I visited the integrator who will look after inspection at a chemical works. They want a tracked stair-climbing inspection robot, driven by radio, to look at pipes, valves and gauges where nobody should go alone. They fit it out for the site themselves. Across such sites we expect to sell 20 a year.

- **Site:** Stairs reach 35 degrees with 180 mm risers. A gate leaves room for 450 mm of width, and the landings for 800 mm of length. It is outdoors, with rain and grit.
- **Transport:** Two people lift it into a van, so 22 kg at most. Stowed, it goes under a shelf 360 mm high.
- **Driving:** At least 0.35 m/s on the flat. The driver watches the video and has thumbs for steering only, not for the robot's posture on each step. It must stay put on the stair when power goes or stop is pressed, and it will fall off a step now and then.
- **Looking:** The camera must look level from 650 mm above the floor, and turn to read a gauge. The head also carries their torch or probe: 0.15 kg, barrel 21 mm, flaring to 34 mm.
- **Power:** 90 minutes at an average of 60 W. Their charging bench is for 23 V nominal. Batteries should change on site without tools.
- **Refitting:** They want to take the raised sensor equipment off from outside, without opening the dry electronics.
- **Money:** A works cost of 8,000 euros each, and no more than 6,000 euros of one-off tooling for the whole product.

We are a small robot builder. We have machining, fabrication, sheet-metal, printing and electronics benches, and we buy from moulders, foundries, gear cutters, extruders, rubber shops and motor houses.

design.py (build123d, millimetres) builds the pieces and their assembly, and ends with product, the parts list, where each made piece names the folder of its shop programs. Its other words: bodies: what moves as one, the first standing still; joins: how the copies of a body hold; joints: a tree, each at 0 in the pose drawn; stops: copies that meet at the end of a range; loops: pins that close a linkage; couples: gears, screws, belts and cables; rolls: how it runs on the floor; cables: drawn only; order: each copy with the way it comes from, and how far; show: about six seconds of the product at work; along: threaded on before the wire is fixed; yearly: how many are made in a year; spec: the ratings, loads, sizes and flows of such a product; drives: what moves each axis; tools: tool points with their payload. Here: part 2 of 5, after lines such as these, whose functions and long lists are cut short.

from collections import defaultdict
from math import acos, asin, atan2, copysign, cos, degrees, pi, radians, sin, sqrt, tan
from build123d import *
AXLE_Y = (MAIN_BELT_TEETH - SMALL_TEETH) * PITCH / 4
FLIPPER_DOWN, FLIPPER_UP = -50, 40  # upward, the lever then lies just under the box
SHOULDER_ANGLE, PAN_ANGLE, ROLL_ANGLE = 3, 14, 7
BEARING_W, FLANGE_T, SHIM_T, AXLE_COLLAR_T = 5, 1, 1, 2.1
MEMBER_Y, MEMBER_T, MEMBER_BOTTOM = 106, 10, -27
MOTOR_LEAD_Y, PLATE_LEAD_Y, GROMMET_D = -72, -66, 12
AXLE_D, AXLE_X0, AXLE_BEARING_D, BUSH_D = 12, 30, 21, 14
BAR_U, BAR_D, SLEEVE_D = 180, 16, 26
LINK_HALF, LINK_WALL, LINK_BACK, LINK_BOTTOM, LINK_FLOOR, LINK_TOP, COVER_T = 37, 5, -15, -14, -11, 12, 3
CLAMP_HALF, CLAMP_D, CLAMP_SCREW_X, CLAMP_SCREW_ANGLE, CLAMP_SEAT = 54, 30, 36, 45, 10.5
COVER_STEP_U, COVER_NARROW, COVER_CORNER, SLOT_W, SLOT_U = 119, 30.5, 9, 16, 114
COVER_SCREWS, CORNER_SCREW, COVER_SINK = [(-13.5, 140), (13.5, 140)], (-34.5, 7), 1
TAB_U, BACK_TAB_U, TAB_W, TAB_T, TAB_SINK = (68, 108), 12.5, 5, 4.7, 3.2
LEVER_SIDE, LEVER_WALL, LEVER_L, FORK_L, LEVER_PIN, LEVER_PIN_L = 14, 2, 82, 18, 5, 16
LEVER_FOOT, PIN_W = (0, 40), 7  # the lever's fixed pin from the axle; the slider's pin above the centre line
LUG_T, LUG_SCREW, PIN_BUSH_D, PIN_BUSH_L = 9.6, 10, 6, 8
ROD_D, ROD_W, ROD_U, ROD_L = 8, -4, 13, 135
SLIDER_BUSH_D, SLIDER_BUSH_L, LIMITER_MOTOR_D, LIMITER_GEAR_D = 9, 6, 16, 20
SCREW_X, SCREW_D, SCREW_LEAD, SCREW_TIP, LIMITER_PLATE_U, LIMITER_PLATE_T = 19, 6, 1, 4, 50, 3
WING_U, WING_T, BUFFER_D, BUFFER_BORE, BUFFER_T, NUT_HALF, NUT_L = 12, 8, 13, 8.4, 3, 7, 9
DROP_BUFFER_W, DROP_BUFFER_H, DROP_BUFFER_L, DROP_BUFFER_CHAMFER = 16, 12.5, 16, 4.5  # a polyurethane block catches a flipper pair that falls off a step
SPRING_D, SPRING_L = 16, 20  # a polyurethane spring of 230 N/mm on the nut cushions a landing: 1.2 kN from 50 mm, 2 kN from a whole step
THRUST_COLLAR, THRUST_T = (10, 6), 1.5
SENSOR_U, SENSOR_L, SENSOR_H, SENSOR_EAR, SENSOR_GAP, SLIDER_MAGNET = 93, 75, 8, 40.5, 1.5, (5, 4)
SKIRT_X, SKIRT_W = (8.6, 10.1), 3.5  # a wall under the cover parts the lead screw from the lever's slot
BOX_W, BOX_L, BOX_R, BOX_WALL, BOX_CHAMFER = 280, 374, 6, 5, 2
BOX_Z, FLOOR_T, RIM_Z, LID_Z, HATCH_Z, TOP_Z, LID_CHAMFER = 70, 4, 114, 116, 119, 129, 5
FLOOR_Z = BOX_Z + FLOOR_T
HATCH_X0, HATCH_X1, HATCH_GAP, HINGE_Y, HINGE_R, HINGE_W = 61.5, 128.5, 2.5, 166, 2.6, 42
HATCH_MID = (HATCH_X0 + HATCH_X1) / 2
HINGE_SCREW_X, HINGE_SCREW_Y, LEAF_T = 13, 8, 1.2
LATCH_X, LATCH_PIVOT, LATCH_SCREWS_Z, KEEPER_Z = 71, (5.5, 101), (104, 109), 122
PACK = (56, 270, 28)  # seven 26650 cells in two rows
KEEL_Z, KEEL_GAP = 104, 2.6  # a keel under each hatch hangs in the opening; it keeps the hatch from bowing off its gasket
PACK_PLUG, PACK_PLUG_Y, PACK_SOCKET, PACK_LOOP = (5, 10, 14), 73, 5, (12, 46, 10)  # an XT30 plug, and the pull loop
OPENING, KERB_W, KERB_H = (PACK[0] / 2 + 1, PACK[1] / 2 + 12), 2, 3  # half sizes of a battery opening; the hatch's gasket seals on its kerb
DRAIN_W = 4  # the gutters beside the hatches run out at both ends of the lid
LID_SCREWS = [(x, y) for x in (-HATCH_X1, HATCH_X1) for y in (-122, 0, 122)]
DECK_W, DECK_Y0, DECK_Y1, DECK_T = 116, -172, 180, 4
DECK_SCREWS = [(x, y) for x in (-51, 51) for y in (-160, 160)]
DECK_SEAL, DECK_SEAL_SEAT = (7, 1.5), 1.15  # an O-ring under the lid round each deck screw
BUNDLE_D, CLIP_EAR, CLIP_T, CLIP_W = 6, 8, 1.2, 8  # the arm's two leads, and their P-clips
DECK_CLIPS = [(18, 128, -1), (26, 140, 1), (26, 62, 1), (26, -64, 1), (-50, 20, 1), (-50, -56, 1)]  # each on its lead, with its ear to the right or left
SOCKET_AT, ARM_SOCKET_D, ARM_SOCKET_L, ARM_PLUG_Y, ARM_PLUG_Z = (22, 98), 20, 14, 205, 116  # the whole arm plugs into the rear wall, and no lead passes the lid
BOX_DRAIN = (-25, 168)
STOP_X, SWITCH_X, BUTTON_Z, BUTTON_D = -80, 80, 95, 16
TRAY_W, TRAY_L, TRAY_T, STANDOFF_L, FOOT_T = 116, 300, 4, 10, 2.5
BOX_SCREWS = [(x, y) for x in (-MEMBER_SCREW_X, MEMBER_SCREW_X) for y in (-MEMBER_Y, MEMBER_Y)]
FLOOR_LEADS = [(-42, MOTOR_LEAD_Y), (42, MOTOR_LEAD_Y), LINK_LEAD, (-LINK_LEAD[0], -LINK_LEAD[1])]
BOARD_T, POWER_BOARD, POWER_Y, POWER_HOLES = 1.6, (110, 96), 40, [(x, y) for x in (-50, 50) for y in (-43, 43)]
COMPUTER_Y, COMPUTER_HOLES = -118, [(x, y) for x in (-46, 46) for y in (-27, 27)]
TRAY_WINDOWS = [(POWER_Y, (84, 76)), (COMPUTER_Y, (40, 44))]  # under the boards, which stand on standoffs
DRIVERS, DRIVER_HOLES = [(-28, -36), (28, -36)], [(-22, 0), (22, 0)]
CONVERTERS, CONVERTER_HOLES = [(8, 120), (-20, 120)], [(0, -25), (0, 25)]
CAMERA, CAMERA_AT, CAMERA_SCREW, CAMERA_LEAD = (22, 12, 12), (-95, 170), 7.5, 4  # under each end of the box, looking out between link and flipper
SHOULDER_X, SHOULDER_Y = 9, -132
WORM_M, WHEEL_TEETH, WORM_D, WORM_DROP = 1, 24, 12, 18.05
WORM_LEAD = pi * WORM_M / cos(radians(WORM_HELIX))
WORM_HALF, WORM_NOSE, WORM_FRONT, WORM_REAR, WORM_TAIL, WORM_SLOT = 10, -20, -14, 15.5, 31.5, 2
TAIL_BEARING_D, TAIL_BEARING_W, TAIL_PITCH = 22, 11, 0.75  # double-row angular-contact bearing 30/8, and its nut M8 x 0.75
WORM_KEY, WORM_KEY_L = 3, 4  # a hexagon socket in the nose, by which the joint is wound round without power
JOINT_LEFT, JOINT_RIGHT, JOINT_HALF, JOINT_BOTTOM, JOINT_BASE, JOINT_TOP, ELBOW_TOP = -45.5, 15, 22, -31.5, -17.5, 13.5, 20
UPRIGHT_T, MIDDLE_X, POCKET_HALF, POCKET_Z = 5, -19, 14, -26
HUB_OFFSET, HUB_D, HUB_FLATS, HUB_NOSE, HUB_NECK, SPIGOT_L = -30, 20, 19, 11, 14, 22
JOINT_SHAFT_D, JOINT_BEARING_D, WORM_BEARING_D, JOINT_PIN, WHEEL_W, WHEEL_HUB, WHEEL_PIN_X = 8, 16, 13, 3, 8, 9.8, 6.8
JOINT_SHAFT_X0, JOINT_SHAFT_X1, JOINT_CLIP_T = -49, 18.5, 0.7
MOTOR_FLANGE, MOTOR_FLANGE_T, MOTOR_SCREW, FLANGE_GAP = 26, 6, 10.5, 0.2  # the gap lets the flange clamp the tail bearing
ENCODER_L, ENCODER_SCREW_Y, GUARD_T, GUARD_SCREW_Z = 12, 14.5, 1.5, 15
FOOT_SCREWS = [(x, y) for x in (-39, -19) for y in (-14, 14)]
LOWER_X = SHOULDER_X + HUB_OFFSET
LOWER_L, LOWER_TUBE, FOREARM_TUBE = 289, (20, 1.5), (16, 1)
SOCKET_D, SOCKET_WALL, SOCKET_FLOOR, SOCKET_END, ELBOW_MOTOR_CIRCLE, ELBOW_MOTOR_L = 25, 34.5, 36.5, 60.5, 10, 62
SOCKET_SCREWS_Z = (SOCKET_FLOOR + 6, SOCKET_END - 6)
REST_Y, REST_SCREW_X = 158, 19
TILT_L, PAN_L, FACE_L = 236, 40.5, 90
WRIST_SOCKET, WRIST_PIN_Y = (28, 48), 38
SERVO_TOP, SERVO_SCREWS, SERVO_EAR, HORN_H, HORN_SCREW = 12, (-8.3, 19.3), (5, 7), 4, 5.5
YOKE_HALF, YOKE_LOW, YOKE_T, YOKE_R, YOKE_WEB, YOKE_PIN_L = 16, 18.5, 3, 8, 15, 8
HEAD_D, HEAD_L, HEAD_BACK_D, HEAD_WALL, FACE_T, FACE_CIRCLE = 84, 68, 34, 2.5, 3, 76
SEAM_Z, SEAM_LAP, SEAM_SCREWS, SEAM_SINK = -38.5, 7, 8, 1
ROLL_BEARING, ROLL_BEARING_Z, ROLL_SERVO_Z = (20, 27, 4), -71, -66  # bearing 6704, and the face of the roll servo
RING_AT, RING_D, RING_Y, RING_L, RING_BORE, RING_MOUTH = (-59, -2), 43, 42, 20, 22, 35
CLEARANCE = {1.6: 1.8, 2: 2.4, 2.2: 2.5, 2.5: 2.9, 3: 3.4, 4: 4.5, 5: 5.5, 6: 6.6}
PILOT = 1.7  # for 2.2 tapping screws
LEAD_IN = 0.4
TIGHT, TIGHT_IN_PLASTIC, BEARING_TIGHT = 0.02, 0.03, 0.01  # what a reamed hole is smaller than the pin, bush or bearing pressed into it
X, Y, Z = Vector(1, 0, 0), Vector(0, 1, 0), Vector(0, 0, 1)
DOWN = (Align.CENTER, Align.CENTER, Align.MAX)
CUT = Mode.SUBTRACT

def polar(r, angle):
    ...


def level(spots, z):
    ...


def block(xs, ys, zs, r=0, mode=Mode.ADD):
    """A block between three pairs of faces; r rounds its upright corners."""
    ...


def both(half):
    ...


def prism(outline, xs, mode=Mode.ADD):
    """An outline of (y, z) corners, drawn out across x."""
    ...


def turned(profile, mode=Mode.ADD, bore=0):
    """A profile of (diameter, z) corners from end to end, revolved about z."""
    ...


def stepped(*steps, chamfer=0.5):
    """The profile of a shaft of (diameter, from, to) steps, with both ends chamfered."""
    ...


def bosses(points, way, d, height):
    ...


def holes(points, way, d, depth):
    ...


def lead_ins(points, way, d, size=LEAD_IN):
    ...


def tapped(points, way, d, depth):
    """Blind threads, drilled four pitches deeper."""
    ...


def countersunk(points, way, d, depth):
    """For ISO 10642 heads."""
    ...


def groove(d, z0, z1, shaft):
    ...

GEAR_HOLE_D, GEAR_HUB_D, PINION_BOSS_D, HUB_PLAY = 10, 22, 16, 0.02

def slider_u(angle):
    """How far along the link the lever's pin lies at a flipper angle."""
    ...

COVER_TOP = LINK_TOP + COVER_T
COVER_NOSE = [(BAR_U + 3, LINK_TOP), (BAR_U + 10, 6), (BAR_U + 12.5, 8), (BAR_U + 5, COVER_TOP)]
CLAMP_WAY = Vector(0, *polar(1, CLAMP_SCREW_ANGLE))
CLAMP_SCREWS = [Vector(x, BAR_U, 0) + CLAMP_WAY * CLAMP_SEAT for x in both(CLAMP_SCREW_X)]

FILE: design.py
SENSOR_SCREWS = [(-SCREW_X, SENSOR_U + u) for u in both(SENSOR_EAR)]
LIMITER_PLATE_HALF, LIMITER_WALL_U, LINK_ROOM = 12, LIMITER_PLATE_U + 6.5, LINK_HALF - LINK_WALL
SLIDER_TAIL, BARREL_D, BARREL_END = 6, 12, 30
ROD_POST_U = slider_u(FLIPPER_DOWN) - SLIDER_TAIL - DROP_BUFFER_L
BULKHEAD_U = slider_u(FLIPPER_UP) + BARREL_END + BUFFER_T
NUT_U = WING_U + WING_T + SPRING_L  # from the slider's pin, when the spring touches the wing
THRUST_U = slider_u(FLIPPER_UP) + NUT_U + NUT_L + 0.5 + THRUST_COLLAR[1] + THRUST_T
TIP_SLOT, TIP_SLOT_L = SCREW_TIP + 0.4, 4
NUT_WAY = [(SCREW_X + x, w) for x, w in ((-8.6, LINK_FLOOR), (8.6, LINK_FLOOR), (8.6, LINK_TOP), (-3.2, LINK_TOP), (-3.2, 8.7), (-8.6, 3.3))]  # under the boss of a cover screw
LINK_DRAIN = 5  # every room drains at both ends, whichever way the link points
LINK_DRAINS = [(0, 80), (SCREW_X, THRUST_U - 4), *[(x, LINK_BACK + 7) for x in both(26)], *[(x, BULKHEAD_U - 3) for x in (-28, -9)], *[(-11, u) for u in (BULKHEAD_U + 18, BAR_U - 16)]]

POST_RIB_T, POST_RIB_TUNNEL = 10, (6, 4)  # a cross rib ties the rod's post to both walls; the sensor's wires and water pass through it


def drop_buffer_outline():
    """About the rod's axis. The chamfers clear the lever's fork."""
    with BuildSketch() as outline:
        with Locations((0, BARREL_D / 2)):
            Rectangle(DROP_BUFFER_W, DROP_BUFFER_H, align=(Align.CENTER, Align.MAX))
        chamfer(outline.vertices().group_by(Axis.Y)[-1], DROP_BUFFER_CHAMFER)
    return outline.sketch


def make_drop_buffer():
    """Polyurethane, 98 Shore A."""
    with BuildPart() as buffer:
        extrude(drop_buffer_outline(), DROP_BUFFER_L)
        holes([(0, 0, DROP_BUFFER_L)], Z, BUFFER_BORE, DROP_BUFFER_L)
    return buffer.part


def make_link():
    with BuildPart() as link:
        block(both(LINK_HALF), (LINK_BACK, BAR_U), (LINK_BOTTOM, LINK_TOP))
        chamfer(link.edges().filter_by(Axis.X).group_by(Axis.Y)[0].sort_by(Axis.Z)[0], 4)
        for side in (-1, 1):  # shoulders beside the cover's narrow half
            block((side * (COVER_NARROW + 0.3), side * LINK_HALF), (COVER_STEP_U + 0.8, BAR_U), (LINK_TOP, COVER_TOP - 0.6))
        fillet([e for e in link.edges().filter_by(Axis.Y).group_by(Axis.Z)[-1] if abs(e.center().X) > LINK_HALF - 1], 2)
        with BuildSketch(Plane.YZ.offset(-CLAMP_HALF)) as clamp:
            with Locations((BAR_U, 0)):
                Circle(CLAMP_D / 2)
            Polygon((BAR_U - 10.6, -10.6), (BAR_U - 7.2, LINK_BOTTOM), (BAR_U + 7.2, LINK_BOTTOM), (BAR_U + 10.6, -10.6), align=None)
            with Locations((BAR_U, LINK_BOTTOM - 5)):
                Rectangle(CLAMP_D, 10, mode=CUT)
        extrude(amount=2 * CLAMP_HALF)
        prism([(BAR_U - 20, LINK_TOP), (BAR_U + 2.8, LINK_TOP), (BAR_U + 10, 5.6), (BAR_U + 16, 5.6), (BAR_U + 16, 20), (BAR_U - 20, 20)], both(COVER_NARROW + 0.3), CUT)
        block(both(LINK_ROOM), (LINK_BACK + 4, BULKHEAD_U), (LINK_FLOOR, LINK_TOP), 1.5, CUT)  # the room inside
        block((5 - LINK_ROOM, 5), (BULKHEAD_U + 15, BAR_U - 13), (LINK_FLOOR, LINK_TOP), 3, CUT)
        block(both(SLOT_W / 2), (LINK_BACK, LINK_BACK + 4), (2, LINK_TOP), mode=CUT)  # the lever's slot runs out here
        rib = (ROD_U, ROD_U + POST_RIB_T)
        block(both(LINK_ROOM), rib, (LINK_FLOOR, 0))
        holes([(SCREW_X, ROD_U, 0)], -Y, LIMITER_MOTOR_D + 1, POST_RIB_T)
        block((-LINK_ROOM, POST_RIB_TUNNEL[0] - LINK_ROOM), rib, (LINK_FLOOR, LINK_FLOOR + POST_RIB_TUNNEL[1]), mode=CUT)
        block(both(DROP_BUFFER_W / 2), (ROD_U, ROD_POST_U), (LINK_FLOOR, ROD_W))
        extrude(Plane.XZ.offset(-ROD_POST_U) * Pos(0, ROD_W) * drop_buffer_outline(), ROD_POST_U - ROD_U)  # the post backs the whole buffer
        holes([(0, LINK_BACK, ROD_W)], -Y, ROD_D + 0.2, ROD_U + ROD_L - LINK_BACK)
        block((SKIRT_X[0], LINK_ROOM), (LIMITER_PLATE_U + LIMITER_PLATE_T + 0.4, LIMITER_WALL_U), (LINK_FLOOR, LINK_TOP - 1))
        block((SCREW_X - 4.5, SCREW_X + 4.5), (LIMITER_PLATE_U, LIMITER_WALL_U), (-8, LINK_TOP), mode=CUT)
        block((SCREW_X + LIMITER_GEAR_D / 2 + 0.4, LINK_ROOM), (LIMITER_PLATE_U - 5, LIMITER_PLATE_U - 0.3), (LINK_FLOOR, LINK_TOP - 1))
        with BuildSketch(Plane.XZ.offset(-THRUST_U)):
            Polygon(*NUT_WAY, align=None)
        extrude(amount=THRUST_U - BULKHEAD_U, mode=CUT)
        block((NUT_WAY[0][0], SCREW_X), (COVER_SCREWS[1][1] + 4, THRUST_U), (0, LINK_TOP), mode=CUT)
        block([SCREW_X + x for x in both(TIP_SLOT / 2)], (THRUST_U, THRUST_U + TIP_SLOT_L), (-TIP_SLOT / 2, LINK_TOP), mode=CUT)  # bears the lead screw's tip, and its thrust through a washer
        bosses(level(SENSOR_SCREWS, LINK_FLOOR), Z, 6, 3)
        holes(level(SENSOR_SCREWS, LINK_FLOOR + 3), Z, PILOT, 6)
        holes(level(LINK_DRAINS, LINK_FLOOR), Z, LINK_DRAIN, LINK_FLOOR - LINK_BOTTOM)
        holes(level([*COVER_SCREWS, CORNER_SCREW], LINK_TOP), Z, PILOT, 7.2)
        holes([(CLAMP_HALF, BAR_U, 0)], X, BAR_D + 0.2, 2 * CLAMP_HALF)
        holes(CLAMP_SCREWS, CLAMP_WAY, CLEARANCE[4], 4)
        holes([p + CLAMP_WAY * 6 for p in CLAMP_SCREWS], CLAMP_WAY, 7.6, 6)
        for side in (-1, 1):
            lead_ins([(side * CLAMP_HALF, BAR_U, 0)], side * X, BAR_D + 0.2, 0.8)
            holes([(side * LINK_HALF, 0, 0)], side * X, BUSH_D - TIGHT_IN_PLASTIC, LINK_WALL)
            lead_ins([(side * LINK_HALF, 0, 0)], side * X, BUSH_D)
            holes([(side * LINK_HALF, u, TAB_W) for u in (BACK_TAB_U, *TAB_U)], side * X, CLEARANCE[2.2], LINK_WALL)
            holes([(side * LINK_HALF, u, TAB_W) for u in TAB_U], side * X, 4.8, TAB_SINK)
    return link.part


def make_link_cover():
    with BuildPart() as cover:
        prism([(LINK_BACK + 1, LINK_TOP), *COVER_NOSE, (LINK_BACK + 4, COVER_TOP)], both(COVER_NARROW))
        prism([(LINK_BACK + 7, LINK_TOP), (COVER_STEP_U, LINK_TOP), (COVER_STEP_U, COVER_TOP), (LINK_BACK + 10, COVER_TOP)], both(LINK_HALF - 1))
        bosses([(1 - LINK_HALF + COVER_CORNER, LINK_BACK + 1 + COVER_CORNER, LINK_TOP)], Z, 2 * COVER_CORNER, COVER_T)  # this corner is round
        block(both(SLOT_W / 2), (LINK_BACK, SLOT_U), (LINK_TOP, COVER_TOP), mode=CUT)
        block((SCREW_X + 1, SCREW_X + 11), (LINK_BACK - 5, 6), (LINK_TOP, COVER_TOP), 3, CUT)  # the wires come in here
        block((-25, -14), (11, 13), (LINK_TOP, COVER_TOP), mode=CUT)  # vent
        block((-28, -19), (LINK_BACK, LINK_BACK + 4), (LINK_TOP, COVER_TOP), mode=CUT)  # a notch to lift the cover by
        bosses([(*CORNER_SCREW, LINK_TOP)], Z, 6.5, COVER_T)
        block(SKIRT_X, (LIMITER_WALL_U + 0.4, BULKHEAD_U - 0.4), (SKIRT_W, LINK_TOP))
        block([SCREW_X + x for x in both(TIP_SLOT / 2 - 0.3)], (THRUST_U + 0.3, THRUST_U + TIP_SLOT_L - 0.3), (TIP_SLOT / 2 + 0.1, LINK_TOP))  # holds the lead screw's tip down
        for side in (-1, 1):
            for u in (BACK_TAB_U, *TAB_U):
                block((side * (LINK_ROOM - TAB_T), side * (LINK_ROOM - 0.1)), (u - 5, u + 5), (TAB_W - 4, LINK_TOP))
                holes([(side * LINK_ROOM, u, TAB_W)], side * X, PILOT, 5)
        holes(level([*COVER_SCREWS, CORNER_SCREW], COVER_TOP), Z, CLEARANCE[2.2], COVER_T)
        holes(level([*COVER_SCREWS, CORNER_SCREW], COVER_TOP), Z, CLEARANCE[2.2] + 2, COVER_SINK)
        lead_ins(level([*COVER_SCREWS, CORNER_SCREW], COVER_TOP - COVER_SINK), Z, CLEARANCE[2.2], 1)
    return cover.part


LEVER_FIT, PIN_BUSH_SEAT = LEVER_PIN - TIGHT, PIN_BUSH_D - TIGHT_IN_PLASTIC  # the pins are fast in the lever, and turn in bushes


def make_lever():
    with BuildPart() as lever:
        with BuildSketch(Plane.XY.offset(-LEVER_SIDE / 2)):
            with Locations((LEVER_L / 2, 0)):
                SlotCenterToCenter(LEVER_L, LEVER_SIDE)
        extrude(amount=LEVER_SIDE)
        room = LEVER_SIDE - 2 * LEVER_WALL
        block((-LEVER_SIDE, LEVER_L + LEVER_SIDE), both(room / 2), both(room / 2), mode=CUT)
        with BuildSketch(Plane.XZ):
            with Locations((0, 0), (LEVER_L, 0)):
                RectangleRounded(2 * FORK_L, room, 2.2)
        extrude(amount=LEVER_SIDE, both=True, mode=CUT)
        holes([(x, 0, LEVER_SIDE / 2) for x in (0, LEVER_L)], Z, LEVER_FIT, LEVER_SIDE)
    return lever.part


LUG_REACH = AXLE_Y + LEVER_FOOT[0] - MEMBER_Y - MEMBER_T / 2


def make_lever_lug():
    with BuildPart() as lug:
        with BuildSketch() as outline:
            Polygon((-LUG_REACH, -15), (1, -15), (6, -4), (6, 4), (1, 15), (-LUG_REACH, 15), align=None)
            fillet(outline.vertices().group_by(Axis.X)[-1] + outline.vertices().group_by(Axis.X)[-2], 3)
        extrude(amount=LUG_T / 2, both=True)
        holes([(0, 0, LUG_T / 2)], Z, PIN_BUSH_SEAT, LUG_T)
        lead_ins([(0, 0, LUG_T / 2)], Z, PIN_BUSH_SEAT)
        tapped([(-LUG_REACH, y, 0) for y in both(LUG_SCREW)], -X, 4, 7)
    return lug.part


SLIDER_BORE, STEM_TOP, STEM_FOOT_H, SLIDER_R = SLIDER_BUSH_D - TIGHT_IN_PLASTIC, LINK_TOP - 0.5, 8, 2.2
MAGNET_W, WING_TOP, WING_BOTTOM = LINK_FLOOR + SENSOR_H + SENSOR_GAP, SKIRT_W - 0.5, ROD_W - BARREL_D / 2


def slider_stem():
    """The foot that meets the drop buffer, with the web that the lever's fork straddles."""
    with BuildSketch() as stem:
        with Locations((0, WING_BOTTOM)):
            Rectangle(DROP_BUFFER_W, STEM_FOOT_H, align=(Align.CENTER, Align.MIN))
            Rectangle(LUG_T, STEM_TOP - WING_BOTTOM, align=(Align.CENTER, Align.MIN))
        fillet([v for v in stem.vertices() if abs(v.X) < BARREL_D / 2 and ROD_W < v.Y < PIN_W], SLIDER_R)
    return stem.sketch


def make_slider():
    """Its origin lies on the link's centre line, under the lever's pin. The right wing meets the nut's spring, and the left one carries the sensor's magnet."""
    left, right, lobe, half = -SCREW_X - 5, SCREW_X + SPRING_D / 2, SKIRT_X[1] + 1.5, LUG_T / 2
    with BuildPart() as slider:
        with BuildSketch(Plane.XZ.offset(-WING_U - WING_T)) as wings:
            Polygon((-DROP_BUFFER_W / 2, WING_BOTTOM), (right, WING_BOTTOM), (right, SPRING_D / 2), (lobe, SPRING_D / 2), (lobe, WING_TOP), (half, WING_TOP), (half, STEM_TOP),
                    (-half, STEM_TOP), (-half, WING_TOP), (left, WING_TOP), (left, MAGNET_W), (-DROP_BUFFER_W / 2, MAGNET_W), align=None)
            fillet([v for v in wings.vertices() if WING_BOTTOM + 1 < v.Y < WING_TOP + 1 and v.X > left + 1], SLIDER_R)
            with Locations((SCREW_X, 10)):  # the limiter lifts out of this slot
                SlotCenterToCenter(20, SCREW_D + 1, rotation=90, mode=CUT)
        extrude(amount=WING_T)
        extrude(Plane.XZ.offset(-WING_U) * slider_stem(), WING_U + SLIDER_TAIL)
        bosses([(0, WING_U + WING_T, ROD_W)], Y, BARREL_D, BARREL_END - WING_U - WING_T)
        holes([(0, BARREL_END, ROD_W)], Y, SLIDER_BORE, BARREL_END + SLIDER_TAIL)  # for a bush at each end
        lead_ins([(0, BARREL_END, ROD_W)], Y, SLIDER_BORE)
        lead_ins([(0, -SLIDER_TAIL, ROD_W)], -Y, SLIDER_BORE)
        holes([(half, 0, PIN_W)], X, PIN_BUSH_SEAT, LUG_T)
        lead_ins([(half, 0, PIN_W)], X, PIN_BUSH_SEAT)
        holes([(-SCREW_X, WING_U + WING_T / 2, WING_TOP)], Z, SLIDER_MAGNET[0] + 0.1, WING_TOP - MAGNET_W)
    return slider.part


def make_limiter_nut():
    """Its foot slides on the link's floor, which keeps it from turning."""
    with BuildPart() as nut:
        block(both(NUT_HALF), (LINK_FLOOR + 0.3, 0), (0, NUT_L))
        fillet(nut.edges().filter_by(Axis.Z).group_by(Axis.Y)[0], 1)
        bosses([(0, 0, 0)], Z, 2 * NUT_HALF, NUT_L)
        holes([(0, 0, NUT_L)], Z, SCREW_D, NUT_L)
    return nut.part


THRUST_PROFILE = stepped((THRUST_COLLAR[0], 0, THRUST_COLLAR[1]), chamfer=0.3)


def make_thrust_collar():
    """Is screwed onto the lead screw's end with thread lock, and bears its thrust on the bronze washer."""
    with BuildPart() as collar:
        turned(THRUST_PROFILE, bore=SCREW_D)
    return collar.part


LIMITER_SCREWS = [(0, y) for y in both(6)]


def make_limiter_plate():
    with BuildPart() as plate:
        block((SKIRT_X[0] - SCREW_X, LIMITER_PLATE_HALF), (LINK_FLOOR, LINK_TOP - 0.2), (0, LIMITER_PLATE_T), 1)
        holes([(0, 0, LIMITER_PLATE_T)], Z, SCREW_D + 0.6, LIMITER_PLATE_T)
        holes(level(LIMITER_SCREWS, LIMITER_PLATE_T), Z, CLEARANCE[2], LIMITER_PLATE_T)
    return plate.part


# Box, lid and hatches, with heights from the plane of the axles. They outgrow the printer and are routed from solid

FRONT_Y = -BOX_L / 2
LATCH_SCREWS = [(x, FRONT_Y, z) for x in both(LATCH_X) for z in LATCH_SCREWS_Z]
BOX_POST_W, LEDGE_H, POCKET_R = 14, 10, 8
DECK_INSERT, LID_INSERT = (5, 12), (3, 7)  # holes for slim melt-in inserts M4 x 8 and M2 x 4
DECK_SEAL_D = DECK_SEAL[0] + 2 * DECK_SEAL[1] + 0.3
CAMERAS = [(end * CAMERA_AT[0], end * CAMERA_AT[1]) for end in (1, -1)]
CAMERA_SCREWS = [(x + dx, y) for x, y in CAMERAS for dx in both(CAMERA_SCREW)]
WALL_HOLES = [((STOP_X, BOX_L / 2, BUTTON_Z), BUTTON_D + 0.5), ((SWITCH_X, BOX_L / 2, BUTTON_Z), BUTTON_D + 0.5), ((SOCKET_AT[0], BOX_L / 2, SOCKET_AT[1]), ARM_SOCKET_D + 0.5)]


def make_box():
    inside_x, inside_y = BOX_W / 2 - BOX_WALL, BOX_L / 2 - BOX_WALL
    with BuildPart() as box:
        block(both(BOX_W / 2), both(BOX_L / 2), (BOX_Z, RIM_Z), BOX_R)
        chamfer(box.edges().group_by(Axis.Z)[0], BOX_CHAMFER)
        with BuildSketch(Plane.XY.offset(FLOOR_Z + LEDGE_H)) as room:
            Rectangle(2 * inside_x, 2 * inside_y)
            for x, y in DECK_SCREWS:
                with Locations((x, 1.2 * y)):
                    SlotCenterToCenter(0.4 * abs(y), BOX_POST_W, rotation=90, mode=CUT)
            for x, y in LID_SCREWS:
                crest, foot = copysign(HATCH_X1 - 4, x), copysign(inside_x, x)
                add(Face(Wire.make_polygon([(foot, y - 14), (crest, y - 3.5), (crest, y + 3.5), (foot, y + 14)])), mode=CUT)
            fillet([v for v in room.vertices() if abs(v.Y) > inside_y - 1 or abs(v.X) > inside_x - 1], POCKET_R)
        extrude(amount=RIM_Z - FLOOR_Z - LEDGE_H, mode=CUT)
        with BuildSketch(Plane.XY.offset(FLOOR_Z)) as floor:  # the packs sit in ledges
            add(room.sketch_local)
            with Locations((-HATCH_MID - 17, 0), (HATCH_MID + 17, 0)):
                RectangleRounded(100, PACK[1] + 10, 10, mode=CUT)
            fillet([v for v in floor.vertices() if abs(v.X) > inside_x - 1 and abs(v.Y) < PACK[1] / 2 + 6], POCKET_R)
            with Locations((-HATCH_MID, 0), (HATCH_MID, 0)):
                RectangleRounded(PACK[0] + 1, PACK[1] + 1, POCKET_R)
        extrude(amount=LEDGE_H, mode=CUT)
        bosses(level(DECK_SCREWS, RIM_Z), Z, BOX_POST_W, LID_Z - RIM_Z)  # the lid stops on these
        bosses(level(LID_SCREWS, RIM_Z), Z, 7, LID_Z - RIM_Z)
        holes(level(DECK_SCREWS, LID_Z), Z, *DECK_INSERT)
        holes(level(DECK_SCREWS, LID_Z), Z, DECK_SEAL_D, DECK_SEAL_SEAT)
        holes(level(LID_SCREWS, LID_Z), Z, *LID_INSERT)
        holes(level(BOX_SCREWS, FLOOR_Z), Z, CLEARANCE[4], FLOOR_T)
        holes(level([*FLOOR_LEADS, BOX_DRAIN], FLOOR_Z), Z, GROMMET_D, FLOOR_T)
        holes(level(CAMERA_SCREWS, FLOOR_Z), Z, CLEARANCE[3], FLOOR_T)
        holes(level(CAMERAS, FLOOR_Z), Z, CAMERA_LEAD, FLOOR_T)
        holes(LATCH_SCREWS, -Y, CLEARANCE[2], BOX_WALL)
        for spot, d in WALL_HOLES:
            holes([spot], Y, d, BOX_WALL)
    return box.part


GASKET_T = 3  # soft closed-cell foam, which the lid squeezes to 2


def make_lid_gasket():
    with BuildPart() as gasket:
        block(both(BOX_W / 2 - 0.5), both(BOX_L / 2 - 0.5), (0, GASKET_T), BOX_R - 0.5)
        block(both(BOX_W / 2 - BOX_WALL), both(BOX_L / 2 - BOX_WALL), (0, GASKET_T), POCKET_R, CUT)
    return gasket.part


def hinge_screws(middle, side):
    return [(middle + x, HINGE_Y + side * HINGE_SCREW_Y) for x in both(HINGE_SCREW_X)]


def round_opening(middle, out, zs, mode=Mode.ADD, behind=0):
    """A block that stands so far outside a battery opening."""
    block([middle + x for x in both(OPENING[0] + out)], (-OPENING[1] - out, OPENING[1] + out + behind), zs, POCKET_R + out, mode)


DRAINS = [((side * x0, HINGE_Y - 12), (side * (x0 + DRAIN_W), BOX_L / 2 + 6)) for side in (-1, 1) for x0 in (HATCH_X0 - HATCH_GAP, HATCH_X1 + HATCH_GAP - DRAIN_W)]
LID_HOLLOW = (both(52), (-104, 140), (LID_Z, TOP_Z - 5))  # lightens it under the deck, between the shoulder and the arm's rest


def make_lid():
    with BuildPart() as lid:
        block(both(BOX_W / 2), both(BOX_L / 2), (LID_Z, TOP_Z), BOX_R)
        chamfer(lid.edges().group_by(Axis.Z)[-1], LID_CHAMFER)
        for side in (-1, 1):
            block((side * (HATCH_X0 - HATCH_GAP), side * (HATCH_X1 + HATCH_GAP)), (FRONT_Y - 10, HINGE_Y + 0.5), (HATCH_Z, TOP_Z), 6.5, CUT)
            round_opening(side * HATCH_MID, KERB_W, (HATCH_Z, HATCH_Z + KERB_H))
            round_opening(side * HATCH_MID, 0, (LID_Z, HATCH_Z + KERB_H), CUT)
            holes(level(hinge_screws(side * HATCH_MID, 1), TOP_Z), Z, PILOT, 7)
        holes(level(DECK_SCREWS, TOP_Z), Z, CLEARANCE[4], TOP_Z - LID_Z)
        for corners in DRAINS:
            block(*zip(*corners), (HATCH_Z, TOP_Z), mode=CUT)
        countersunk(level(LID_SCREWS, HATCH_Z), Z, 2, HATCH_Z - LID_Z)
        block(*LID_HOLLOW, POCKET_R, CUT)
    return lid.part


HATCH_GASKET_T, HATCH_SQUEEZE = 5, 1.6  # closed-cell EPDM foam, grade 2A1 of ASTM D1056 (14 to 35 kPa); the hatch's bow takes back 0.3 at most
GROOVE_Z = HATCH_Z + KERB_H + HATCH_GASKET_T - HATCH_SQUEEZE
RECESS_CORNER = 4.5


def make_hatch_gasket():
    with BuildPart() as gasket:
        round_opening(0, KERB_W + 0.5, (0, HATCH_GASKET_T))
        round_opening(0, 0.1 - KEEL_GAP, (0, HATCH_GASKET_T), CUT)
    return gasket.part


def keel_recesses(side):
    """Room for the pack's loop, and for its plug with the wires that lead inboard: both ranges and the roof of each."""
    top = FLOOR_Z + PACK[2]
    return [(both(PACK_LOOP[0] / 2 + 2), both(PACK_LOOP[1] / 2 + 4), top + PACK_LOOP[2] + 1),
            ((side * 6, -side * (OPENING[0] + RECESS_CORNER)), [PACK_PLUG_Y + y for y in both(10)], top - PACK_SOCKET + PACK_PLUG[2] + 1.5)]


def hatch(side):
    with BuildPart() as flap:
        block(both((HATCH_X1 - HATCH_X0) / 2), (FRONT_Y, HINGE_Y - 0.5), (HATCH_Z, TOP_Z))
        fillet(flap.edges().filter_by(Axis.Z).group_by(Axis.Y)[-1], 5)
        chamfer(flap.edges().filter_by(Axis.X).group_by(Axis.Y)[0].sort_by(Axis.Z)[-1], LID_CHAMFER)
        round_opening(0, KERB_W + 0.6, (HATCH_Z, GROOVE_Z), CUT, 3)  # a groove over the kerb, wider where it swings
        round_opening(0, -KEEL_GAP, (KEEL_Z, GROOVE_Z))
        for xs, ys, roof in keel_recesses(side):
            block(xs, ys, (KEEL_Z, roof), RECESS_CORNER, CUT)
        holes(level(hinge_screws(0, -1), TOP_Z), Z, PILOT, 7)
        holes([(side * (LATCH_X - HATCH_MID), FRONT_Y, KEEPER_Z)], -Y, PILOT, 10)
    return flap.part


def make_right_hatch():
    return hatch(1)


def make_left_hatch():
    return hatch(-1)


def around(middles, spots):
    return [(mx + x, my + y) for mx, my in middles for x, y in spots]


STANDOFFS = around([(0, POWER_Y)], POWER_HOLES) + around([(0, COMPUTER_Y)], COMPUTER_HOLES)
TRAY_SCREWS = around(DRIVERS, DRIVER_HOLES) + around(CONVERTERS, CONVERTER_HOLES)


def make_board_tray():
    with BuildPart() as tray:
        block(both(TRAY_W / 2), both(TRAY_L / 2), (0, TRAY_T), 4)
        for y, (wide, long) in TRAY_WINDOWS:
            block(both(wide / 2), [y + dy for dy in both(long / 2)], (0, TRAY_T), 6, CUT)
        holes(level(BOX_SCREWS, TRAY_T), Z, CLEARANCE[4], TRAY_T)
        holes(level(FLOOR_LEADS, TRAY_T), Z, 19, TRAY_T)
        holes(level(STANDOFFS, TRAY_T), Z, 4.2, TRAY_T)
        holes(level(TRAY_SCREWS, TRAY_T), Z, 3, TRAY_T)
    return tray.part


def make_power_board():
    with BuildPart() as board:
        block(both(POWER_BOARD[0] / 2), both(POWER_BOARD[1] / 2), (0, BOARD_T))
        holes(level(POWER_HOLES, BOARD_T), Z, 3.2, BOARD_T)
    return board.part


# Arm

REST_SCREWS = [(LOWER_X + x, REST_Y) for x in both(REST_SCREW_X)]
CLIP_SCREWS = [(x + side * CLIP_EAR, y) for x, y, side in DECK_CLIPS]


def make_arm_deck():
    with BuildPart() as deck:
        block(both(DECK_W / 2), (DECK_Y0, DECK_Y1), (0, DECK_T), 4)
        countersunk(level(DECK_SCREWS, DECK_T), Z, 4, DECK_T)
        countersunk(level(around([(SHOULDER_X, SHOULDER_Y)], FOOT_SCREWS), 0), -Z, 4, DECK_T)
        holes(level(REST_SCREWS, DECK_T), Z, 4, DECK_T)
        holes(level(CLIP_SCREWS, DECK_T), Z, 3, DECK_T)
    return deck.part


REST_FOOT = 9

def make_arm_rest():
    """The elbow housing lies on it when the arm is folded."""
    slope = tan(radians(SHOULDER_ANGLE))
    height = -JOINT_BOTTOM + (REST_Y - SHOULDER_Y) * slope + (WORM_DROP + JOINT_BOTTOM) / cos(radians(SHOULDER_ANGLE)) - 0.3
    with BuildPart() as rest:
        block(both(REST_SCREW_X + 6), both(9), (0, REST_FOOT), 4)
        prism([(-20, 0), (20, 0), (20, 3), (8, height + 8 * slope), (-8, height - 8 * slope), (-20, 3)], both(12))
        holes([(x, 0, REST_FOOT) for x in both(REST_SCREW_X)], Z, CLEARANCE[4], REST_FOOT)
    return rest.part


def flange_screws(y):
    return [(x, y, z - WORM_DROP) for x in both(MOTOR_SCREW) for z in both(MOTOR_SCREW)]


GUARD_SCREWS = [(x, GUARD_SCREW_Z) for x in (MIDDLE_X + UPRIGHT_T / 2, JOINT_RIGHT - UPRIGHT_T / 2)]
ENCODER_SCREWS = [(JOINT_RIGHT, y, -3) for y in both(ENCODER_SCREW_Y)]
JOINT_SEAT, TAIL_SEAT = JOINT_BEARING_D - BEARING_TIGHT, TAIL_BEARING_D - BEARING_TIGHT  # M7, for bearings F688 and 30/8
JOINT_POCKET_R, RECESS_DEPTH, RECESS_Z, RECESS_R, WORM_WAY = 6.5, 1.5, -27.5, 4.5, 16


def joint_housing(elbow):
    """Three uprights on a base, with the worm's pocket between the middle and the right one. The shoulder's motor lies behind, the elbow's in front."""
    back = -1 if elbow else 1
    with BuildPart() as housing:
        with BuildSketch(Plane.YZ.offset(JOINT_LEFT)) as side:
            if elbow:
                Polygon((-JOINT_HALF, JOINT_BOTTOM), (JOINT_HALF, JOINT_BOTTOM), (JOINT_HALF, ELBOW_TOP), (-JOINT_HALF, ELBOW_TOP), align=None)
            else:
                Polygon((-JOINT_HALF, JOINT_BOTTOM), (JOINT_HALF, JOINT_BOTTOM), (JOINT_HALF, 2), (10.5, JOINT_TOP), (-10.5, JOINT_TOP), (-JOINT_HALF, 2), align=None)
        extrude(amount=JOINT_RIGHT - JOINT_LEFT)
        block((JOINT_LEFT + UPRIGHT_T, MIDDLE_X), both(JOINT_HALF), (JOINT_BASE, ELBOW_TOP), mode=CUT)
        block((MIDDLE_X + UPRIGHT_T, JOINT_RIGHT - UPRIGHT_T), both(JOINT_HALF), (0, ELBOW_TOP), mode=CUT)
        block((MIDDLE_X + UPRIGHT_T, JOINT_RIGHT - UPRIGHT_T), both(POCKET_HALF), (POCKET_Z, 0), JOINT_POCKET_R, CUT)
        if elbow:  # the left upright is a slim ear
            with BuildSketch(Plane.YZ.offset(JOINT_LEFT)):
                Rectangle(3 * JOINT_HALF, 4 * JOINT_HALF)
                with Locations((0, -20)):
                    SlotCenterToCenter(40, 2 * JOINT_TOP, rotation=90, mode=CUT)
            extrude(amount=MIDDLE_X - JOINT_LEFT, mode=CUT)
            for end in (-1, 1):
                tapped([(x, end * JOINT_HALF, z) for x, z in GUARD_SCREWS], end * Y, 2.5, 5.5)
        else:
            with BuildSketch(Plane.XZ.offset(JOINT_HALF)):
                with Locations(((MIDDLE_X + JOINT_RIGHT) / 2, RECESS_Z + 20)):
                    RectangleRounded(JOINT_RIGHT - MIDDLE_X - 2 * UPRIGHT_T, 40, RECESS_R)
            extrude(amount=-RECESS_DEPTH, mode=CUT)
            tapped(level(FOOT_SCREWS, JOINT_BOTTOM), -Z, 4, 9.5)
        holes([(JOINT_RIGHT, 0, 0)], X, JOINT_SEAT, JOINT_RIGHT - JOINT_LEFT)
        mouth = (0, back * JOINT_HALF, -WORM_DROP)
        holes([mouth], back * Y, TAIL_SEAT, JOINT_HALF - WORM_REAR)
        holes([mouth], back * Y, WORM_WAY, JOINT_HALF)
        holes([mouth], back * Y, WORM_BEARING_D, 2 * JOINT_HALF)  # H7: the nose bearing 686 floats, and takes no thrust
        lead_ins([mouth], back * Y, TAIL_BEARING_D)
        lead_ins([(JOINT_LEFT, 0, 0)], -X, JOINT_BEARING_D)
        lead_ins([(JOINT_RIGHT, 0, 0)], X, JOINT_BEARING_D)
        tapped(flange_screws(back * JOINT_HALF), back * Y, 2.5, 5)
        tapped(ENCODER_SCREWS, X, 2, 4.6)
    return housing.part


def make_shoulder_housing():
    return joint_housing(False)


def make_elbow_housing():
    return joint_housing(True)


def make_elbow_guard():
    half = (JOINT_RIGHT - MIDDLE_X) / 2
    with BuildPart() as guard:
        block(both(half + 1), (-4, ELBOW_TOP), (0, GUARD_T), 1)
        holes([(x, GUARD_SCREW_Z, GUARD_T) for x in both(half - UPRIGHT_T / 2)], Z, CLEARANCE[2.5], GUARD_T)
    return guard.part


WORM_ROOT, WORM_OUTSIDE, WORM_COLLAR = WORM_D - 2.5 * WORM_M, WORM_D + 2 * WORM_M, WORM_REAR - 1.5
WORM_GROOVE_TIP = WORM_LEAD / 2 + 0.02 - 2.5 * WORM_M * tan(radians(20))
WORM_NECK = WORM_ROOT - 0.3
WORM_CHAMFER = (WORM_OUTSIDE - WORM_NECK) / 2  # takes the feather edges off the thread's ends
WORM_SEAT_TIGHT = 0.006  # both bearing seats are ground to m5
WORM_PROFILE = stepped((6 + WORM_SEAT_TIGHT, WORM_NOSE, WORM_FRONT), (WORM_NECK, WORM_FRONT, -WORM_HALF), (WORM_OUTSIDE, *both(WORM_HALF - WORM_CHAMFER)),
                       (WORM_NECK, WORM_HALF, WORM_COLLAR), (11, WORM_COLLAR, WORM_REAR), (JOINT_SHAFT_D + WORM_SEAT_TIGHT, WORM_REAR, WORM_TAIL), chamfer=0.3)
WORM_SLOT_L = 5


def make_worm():
    """Right-handed, one start, hardened and polished; it lies in a pocket full of grease. The motor's flatted shaft enters the slot in its tail."""
    first, flare = -4 * WORM_LEAD, WORM_GROOVE_TIP / 2 + 2.5 * WORM_M * tan(radians(20))
    with BuildPart() as turn:
        with BuildSketch(Plane.XZ):
            Polygon((WORM_ROOT / 2, -WORM_GROOVE_TIP / 2), (WORM_ROOT / 2 + 2.5 * WORM_M, -flare), (WORM_ROOT / 2 + 2.5 * WORM_M, flare), (WORM_ROOT / 2, WORM_GROOVE_TIP / 2), align=None)
        with BuildLine():
            Helix(WORM_LEAD, WORM_LEAD, WORM_D / 2)
        sweep(is_frenet=True)
    with BuildPart() as worm:
        turned(WORM_PROFILE)
        for k in range(8):
            with Locations((0, 0, first + k * WORM_LEAD)):
                add(turn.part, mode=CUT)
        block(both(WORM_SLOT / 2), both(JOINT_SHAFT_D), (WORM_TAIL - WORM_SLOT_L, WORM_TAIL), mode=CUT)
        holes([(0, 0, WORM_NOSE)], -Z, WORM_KEY, WORM_KEY_L + 1.5)
        with BuildSketch(Plane.XY.offset(WORM_NOSE)):
            RegularPolygon(WORM_KEY / 2 + 0.025, 6, major_radius=False)
        extrude(amount=WORM_KEY_L, mode=CUT)
    return worm.part


COLLAR_D = 15
COLLAR_PROFILE = stepped((COLLAR_D, HUB_OFFSET + HUB_FLATS / 2 + 0.1, -WHEEL_W / 2))
COLLAR_GROOVES = [(COLLAR_D - 1, z - 0.4, z + 0.4) for z in (-11, -7.5)]


def make_wheel_collar():
    with BuildPart() as collar:
        turned(COLLAR_PROFILE, bore=JOINT_SHAFT_D + 0.1)
        for sizes in COLLAR_GROOVES:
            groove(*sizes, COLLAR_D)
    return collar.part


JOINT_SHAFT_PROFILE = stepped((JOINT_SHAFT_D, JOINT_SHAFT_X0, JOINT_SHAFT_X1))
JOINT_GROOVES = [(6, JOINT_LEFT - FLANGE_T - 0.8, JOINT_LEFT - FLANGE_T), (6, JOINT_RIGHT + FLANGE_T, JOINT_RIGHT + FLANGE_T + 0.8)]  # for DIN 6799 clips
MAGNET, HOLDER_PEG, HOLDER_L = (6, 2.5), (4, 2), 5


def make_joint_shaft():
    with BuildPart() as shaft:
        turned(JOINT_SHAFT_PROFILE)
        for sizes in JOINT_GROOVES:
            groove(*sizes, JOINT_SHAFT_D)
        holes([(0, JOINT_SHAFT_D / 2, z) for z in (HUB_OFFSET, WHEEL_PIN_X)], Y, JOINT_PIN, JOINT_SHAFT_D)
        holes([(0, 0, JOINT_SHAFT_X1)], Z, HOLDER_PEG[0] + 0.1, HOLDER_PEG[1] + 0.3)
    return shaft.part


HOLDER_PROFILE = stepped((HOLDER_PEG[0], -HOLDER_PEG[1], 0), (JOINT_SHAFT_D, 0, HOLDER_L), chamfer=0.3)


def make_magnet_holder():
    """Of aluminium: it keeps the encoder's magnet off the steel shaft."""
    with BuildPart() as holder:
        turned(HOLDER_PROFILE)
        holes([(0, 0, HOLDER_L)], Z, MAGNET[0] + 0.1, MAGNET[1])
    return holder.part


TUBE_SCREWS_Z = (HUB_NECK + 5, HUB_NECK + SPIGOT_L - 5)


def hub_profile(tube):
    return stepped((HUB_D, -HUB_NOSE, HUB_NECK), (tube[0] - 2 * tube[1] - 0.1, HUB_NECK, HUB_NECK + SPIGOT_L), chamfer=0.8)


def arm_hub(tube):
    """Plugs a tube's end; the joint's shaft crosses it along x."""
    with BuildPart() as hub:
        turned(hub_profile(tube))
        for side in (-1, 1):
            block((side * HUB_FLATS / 2, side * HUB_D), both(HUB_D), (-HUB_NOSE, HUB_NECK), mode=CUT)
        holes([(0, 0, -HUB_NOSE)], -Z, 15, 1.5)
        holes([(HUB_FLATS / 2, 0, 0)], X, JOINT_SHAFT_D + HUB_PLAY, HUB_FLATS)
        lead_ins([(-HUB_FLATS / 2, 0, 0)], -X, JOINT_SHAFT_D + HUB_PLAY)
        holes([(0, HUB_D / 2, 0)], Y, JOINT_PIN - TIGHT, HUB_D)
        tapped([(0, tube[0] / 2 - tube[1], z) for z in TUBE_SCREWS_Z], Y, 3, 8.5)
    return hub.part


def make_shoulder_hub():
    return arm_hub(LOWER_TUBE)


def make_elbow_hub():
    return arm_hub(FOREARM_TUBE)


LOWER_END, FOREARM_END = LOWER_L - SOCKET_FLOOR, TILT_L - WRIST_SOCKET[0]
ELBOW_LEAD_Z, ELBOW_LEAD_D = HUB_NECK + SPIGOT_L + 14, 6


def make_lower_tube():
    d, wall = LOWER_TUBE
    with BuildPart() as tube:
        turned([(d, HUB_NECK), (d, LOWER_END)], bore=d - 2 * wall)
        holes([(0, d / 2, z) for z in TUBE_SCREWS_Z], Y, CLEARANCE[3], d / 2)
        holes([(0, d / 2, ELBOW_LEAD_Z)], Y, ELBOW_LEAD_D, d / 2)  # for the elbow motor's wires
        holes([(0, d / 2, LOWER_L - z) for z in SOCKET_SCREWS_Z], Y, 3, d)
    return tube.part


def make_forearm_tube():
    d, wall = FOREARM_TUBE
    with BuildPart() as tube:
        turned([(d, HUB_NECK), (d, FOREARM_END)], bore=d - 2 * wall)
        holes([(0, d / 2, z) for z in TUBE_SCREWS_Z], Y, CLEARANCE[3], d / 2)
        holes([(0, d / 2, TILT_L - WRIST_PIN_Y)], Y, JOINT_PIN, d)
    return tube.part


TAIL_END, TAIL_FIT, NUT_ROOM, SOCKET_SHAFT = WORM_REAR + TAIL_BEARING_W, TAIL_BEARING_D + 0.03, 17, 5
SOCKET_SCREW_FIT = 3.1  # close, so that the screws clock the elbow on the tube; they work in shear, and are tightened to 0.2 N m
ELBOW_MOTOR_SCREWS = [(x, 0) for x in both(ELBOW_MOTOR_CIRCLE / 2)]


def make_elbow_socket():
    """Carries the elbow's motor inside the lower tube. It is centred on the worm's tail bearing, and clamps it."""
    with BuildPart() as socket:
        block(both(MOTOR_FLANGE / 2), both(MOTOR_FLANGE / 2), (JOINT_HALF + FLANGE_GAP, JOINT_HALF + MOTOR_FLANGE_T), 2)
        bosses([(0, 0, SOCKET_END)], -Z, SOCKET_D, SOCKET_END - TAIL_END)
        holes([(0, 0, SOCKET_END)], Z, LOWER_TUBE[0] + 0.1, SOCKET_END - SOCKET_FLOOR)
        lead_ins([(0, 0, SOCKET_END)], Z, LOWER_TUBE[0] + 0.1)
        holes([(0, SOCKET_D / 2, z) for z in SOCKET_SCREWS_Z], Y, SOCKET_SCREW_FIT, SOCKET_D)
        holes([(0, 0, JOINT_HALF)], -Z, TAIL_FIT, TAIL_END - JOINT_HALF)
        lead_ins([(0, 0, JOINT_HALF + FLANGE_GAP)], -Z, TAIL_FIT)
        holes([(0, 0, TAIL_END)], -Z, NUT_ROOM, SOCKET_WALL - TAIL_END)
        holes([(0, 0, SOCKET_WALL)], -Z, SOCKET_SHAFT, 2)
        holes(level(ELBOW_MOTOR_SCREWS, SOCKET_WALL), -Z, CLEARANCE[1.6], 2)
        holes([(x, y, JOINT_HALF) for x in both(MOTOR_SCREW) for y in both(MOTOR_SCREW)], -Z, CLEARANCE[2.5], MOTOR_FLANGE_T)
    return socket.part


# Wrist. A servo's output points along z, its long end along x.

CRADLE_END, CRADLE_FLOOR, CRADLE_FIT, WRIST_SIDE = 23.3, (0.3 - YOKE_LOW, SERVO_TOP - 25.2), JOINT_PIN + 0.03, 22


def cradle():
    """Holds a micro servo by its ears, open toward +y."""
    ear = SERVO_TOP - SERVO_EAR[1]
    with BuildPart() as seat:
        block((-11.3, CRADLE_END), (-8.5, 6), (CRADLE_FLOOR[0], ear))
        chamfer(seat.edges().filter_by(Axis.Z).group_by(Axis.X)[0].sort_by(Axis.Y)[0], 3)
        block((-6.2, 17.2), (-6.2, 6), (CRADLE_FLOOR[1], ear), mode=CUT)
        holes([(x, 0, ear) for x in SERVO_SCREWS], Z, PILOT, 6)
        holes([(0, 0, CRADLE_FLOOR[0])], -Z, CRADLE_FIT, YOKE_PIN_L)
    return seat.part


def yoke():
    """A fork across z that reaches toward -x: the servo's horn is screwed to one arm, and a pin is pressed into the other."""
    with BuildPart() as fork:
        with BuildSketch(Plane.XY.offset(-YOKE_LOW - YOKE_T)):
            Circle(YOKE_R)
            Rectangle(YOKE_WEB + YOKE_T, 2 * YOKE_R, align=(Align.MAX, Align.CENTER))
        extrude(amount=YOKE_LOW + YOKE_HALF + 2 * YOKE_T)
        block((-YOKE_WEB, YOKE_R), both(YOKE_R), (-YOKE_LOW, YOKE_HALF), mode=CUT)
        holes([(0, y, YOKE_HALF + YOKE_T) for y in both(HORN_SCREW)], Z, CLEARANCE[2], YOKE_T)
        holes([(0, 0, -YOKE_LOW - YOKE_T)], -Z, JOINT_PIN - TIGHT_IN_PLASTIC, YOKE_T)
    return fork.part


def make_wrist_block():
    with BuildPart() as wrist:
        add(cradle())
        with BuildSketch(Plane.YZ.offset(CRADLE_END)) as socket:
            Rectangle(WRIST_SIDE, WRIST_SIDE)
            chamfer(socket.vertices(), 5)
        extrude(amount=WRIST_SOCKET[1] - CRADLE_END)
        holes([(WRIST_SOCKET[1], 0, 0)], X, FOREARM_TUBE[0] + 0.2, WRIST_SOCKET[1] - WRIST_SOCKET[0])
        lead_ins([(WRIST_SOCKET[1], 0, 0)], X, FOREARM_TUBE[0] + 0.2)
        holes([(WRIST_PIN_Y, WRIST_SIDE / 2, 0)], Y, JOINT_PIN - TIGHT_IN_PLASTIC, WRIST_SIDE)
    return wrist.part


PAN_SEAT = Pos(-PAN_L, 0, 0) * Rot(-90, 0, 0)


def make_tilt_yoke():
    with BuildPart() as fork:
        add(yoke())
        with Locations(PAN_SEAT):
            add(cradle())
    return fork.part


def make_pan_yoke():
    """The head turns on a bearing round its spigot; the roll servo's horn lies in the spigot, and carries only torque."""
    web, (bore, _, width), shoulder = YOKE_WEB + YOKE_T, ROLL_BEARING, FACE_L + ROLL_BEARING_Z
    with BuildPart() as fork:
        bosses([(-shoulder, 0, 0)], -X, bore - 0.1, width)
        chamfer(fork.edges().sort_by(Axis.X)[0], LEAD_IN)
        bosses([(-web, 0, 0)], -X, bore + 2, shoulder - web)
        block(both(FACE_L), both(YOKE_R), both(bore), mode=Mode.INTERSECT)
        with BuildSketch(Plane.YZ.offset(HORN_H - FACE_L - ROLL_SERVO_Z)):
            SlotOverall(16.5, 7.5, rotation=90)
        extrude(amount=-HORN_H, mode=CUT)
        add(yoke())
        holes([(-YOKE_WEB, 0, z) for z in both(HORN_SCREW)], X, CLEARANCE[2], 2 * YOKE_T)
    return fork.part


# Head: x to the right and y up as one faces it, z out of the face.

FACE_SCREWS = [polar(FACE_CIRCLE / 2, a) for a in range(0, 360, 90)]
ROLL_SCREWS = [(-x, 0) for x in SERVO_SCREWS]
HEAD_INSIDE, HEAD_CONE = HEAD_D - 2 * HEAD_WALL, HEAD_L - (HEAD_D - HEAD_BACK_D) / 2
SEAM_WAYS = [Vector(polar(1, 360 * k / SEAM_SCREWS)) for k in range(SEAM_SCREWS)]
TORCH_SCREW = Vector(RING_AT[0] - RING_D / 2 + 0.5, RING_AT[1], 5 - RING_Y - RING_L)  # the seat of the screw that grips the torch's barrel
HEAD_LEAD_R, HEAD_LEAD_ANGLE = 30, 20  # the cables pass square through the cone, outside the sweep of the pan yoke
HEAD_LEAD = Rot(0, 0, HEAD_LEAD_ANGLE) * Pos(HEAD_LEAD_R, 0, HEAD_LEAD_R - HEAD_BACK_D / 2 - HEAD_L) * Rot(0, 135, 0)


def on_seam(way, r):
    return way * r + Z * (SEAM_Z + SEAM_LAP / 2)


def make_head_shell():
    """The back of the head, with the ring. The roll servo goes in from the front."""
    ring_back, ears, lip = RING_Y + RING_L, ROLL_SERVO_Z + SERVO_EAR[0], HEAD_INSIDE - 3.6
    with BuildPart() as shell:
        turned([(HEAD_D, SEAM_Z), (HEAD_D, -HEAD_CONE), (HEAD_BACK_D, -HEAD_L)])
        fillet(shell.edges().filter_by(GeomType.CIRCLE).sort_by(Axis.Z)[1], 10)
        turned([(HEAD_INSIDE - 0.4, SEAM_Z), (HEAD_INSIDE - 0.4, SEAM_Z + SEAM_LAP - 0.4), (HEAD_INSIDE - 1.2, SEAM_Z + SEAM_LAP)])
        bosses([(0, 0, ROLL_BEARING_Z)], Z, HEAD_BACK_D, -HEAD_L - ROLL_BEARING_Z)
        with BuildSketch(Plane.XY.offset(-ring_back)) as ear:
            with Locations(RING_AT):
                Circle(RING_D / 2)
            Circle(HEAD_D / 2 - 1)
            fillet([v for v in ear.vertices() if -HEAD_D / 2 - 5 < v.X < -HEAD_D / 2 + 10], 8)
            Polygon((-36, -24), (-18, -14), (-18, 14), (-36, 24), (-36, HEAD_D), (HEAD_D, HEAD_D), (HEAD_D, -HEAD_D), (-36, -HEAD_D), align=None, mode=CUT)
        extrude(amount=RING_L)
        turned([(lip, 0), (lip, -HEAD_CONE), (lip - 2 * (2 - ears - HEAD_CONE), ears - 2)], CUT)
        block((-23, 13.5), both(9), (1 - HEAD_L, ears), 3)  # holds the roll servo by its ears
        block((-15.5, 5.5), (8.5, 16.5), (ears - 3, 14 - HEAD_L), 3)  # carries the gas sensor
        block((-17.2, 6.2), both(6.2), (ROLL_SERVO_Z - 0.2, ears), mode=CUT)
        block((-21.9, 10.9), both(6.2), (ears, -HEAD_CONE), mode=CUT)
        block(both(4.7), both(8.5), (-HEAD_L, -HEAD_CONE), mode=CUT)  # lets the horn through
        holes([(0, 0, ROLL_BEARING_Z)], -Z, ROLL_BEARING[1] + 0.2, ROLL_BEARING[2])
        holes([(0, 0, ROLL_BEARING_Z)], -Z, ROLL_BEARING[1] - 2, ROLL_BEARING[2] + 0.8)
        holes(level(ROLL_SCREWS, ears), Z, PILOT, 5.2)
        for way in SEAM_WAYS:
            bosses([on_seam(way, lip / 2 + 0.5)], -way, 5, 4)
            holes([on_seam(way, HEAD_D / 2)], way, PILOT, 8)
        holes([HEAD_LEAD.position + HEAD_LEAD.z_axis.direction], HEAD_LEAD.z_axis.direction, 11, 8)
        holes([(*RING_AT, -RING_Y)], Z, RING_BORE, RING_L)
        with Locations((*RING_AT, -RING_Y)):
            Cone(RING_BORE / 2, RING_MOUTH / 2, RING_L - 7, align=DOWN, mode=CUT)
        holes([TORCH_SCREW - X], -X, 8, 1)
        holes([TORCH_SCREW], -X, *DECK_INSERT)
    return shell.part


def make_head_barrel():
    with BuildPart() as barrel:
        turned([(HEAD_D - 1, SEAM_Z), (HEAD_D, SEAM_Z + 0.5), (HEAD_D, -FACE_T)], bore=HEAD_INSIDE)
        bosses(level(FACE_SCREWS, -FACE_T), -Z, 6.5, 10)
        holes(level(FACE_SCREWS, -FACE_T), Z, PILOT, 8)
        for way in SEAM_WAYS:
            holes([on_seam(way, HEAD_D / 2)], way, CLEARANCE[2.2], 2 * HEAD_WALL)
            holes([on_seam(way, HEAD_D / 2)], way, 4.6, SEAM_SINK)
    return barrel.part
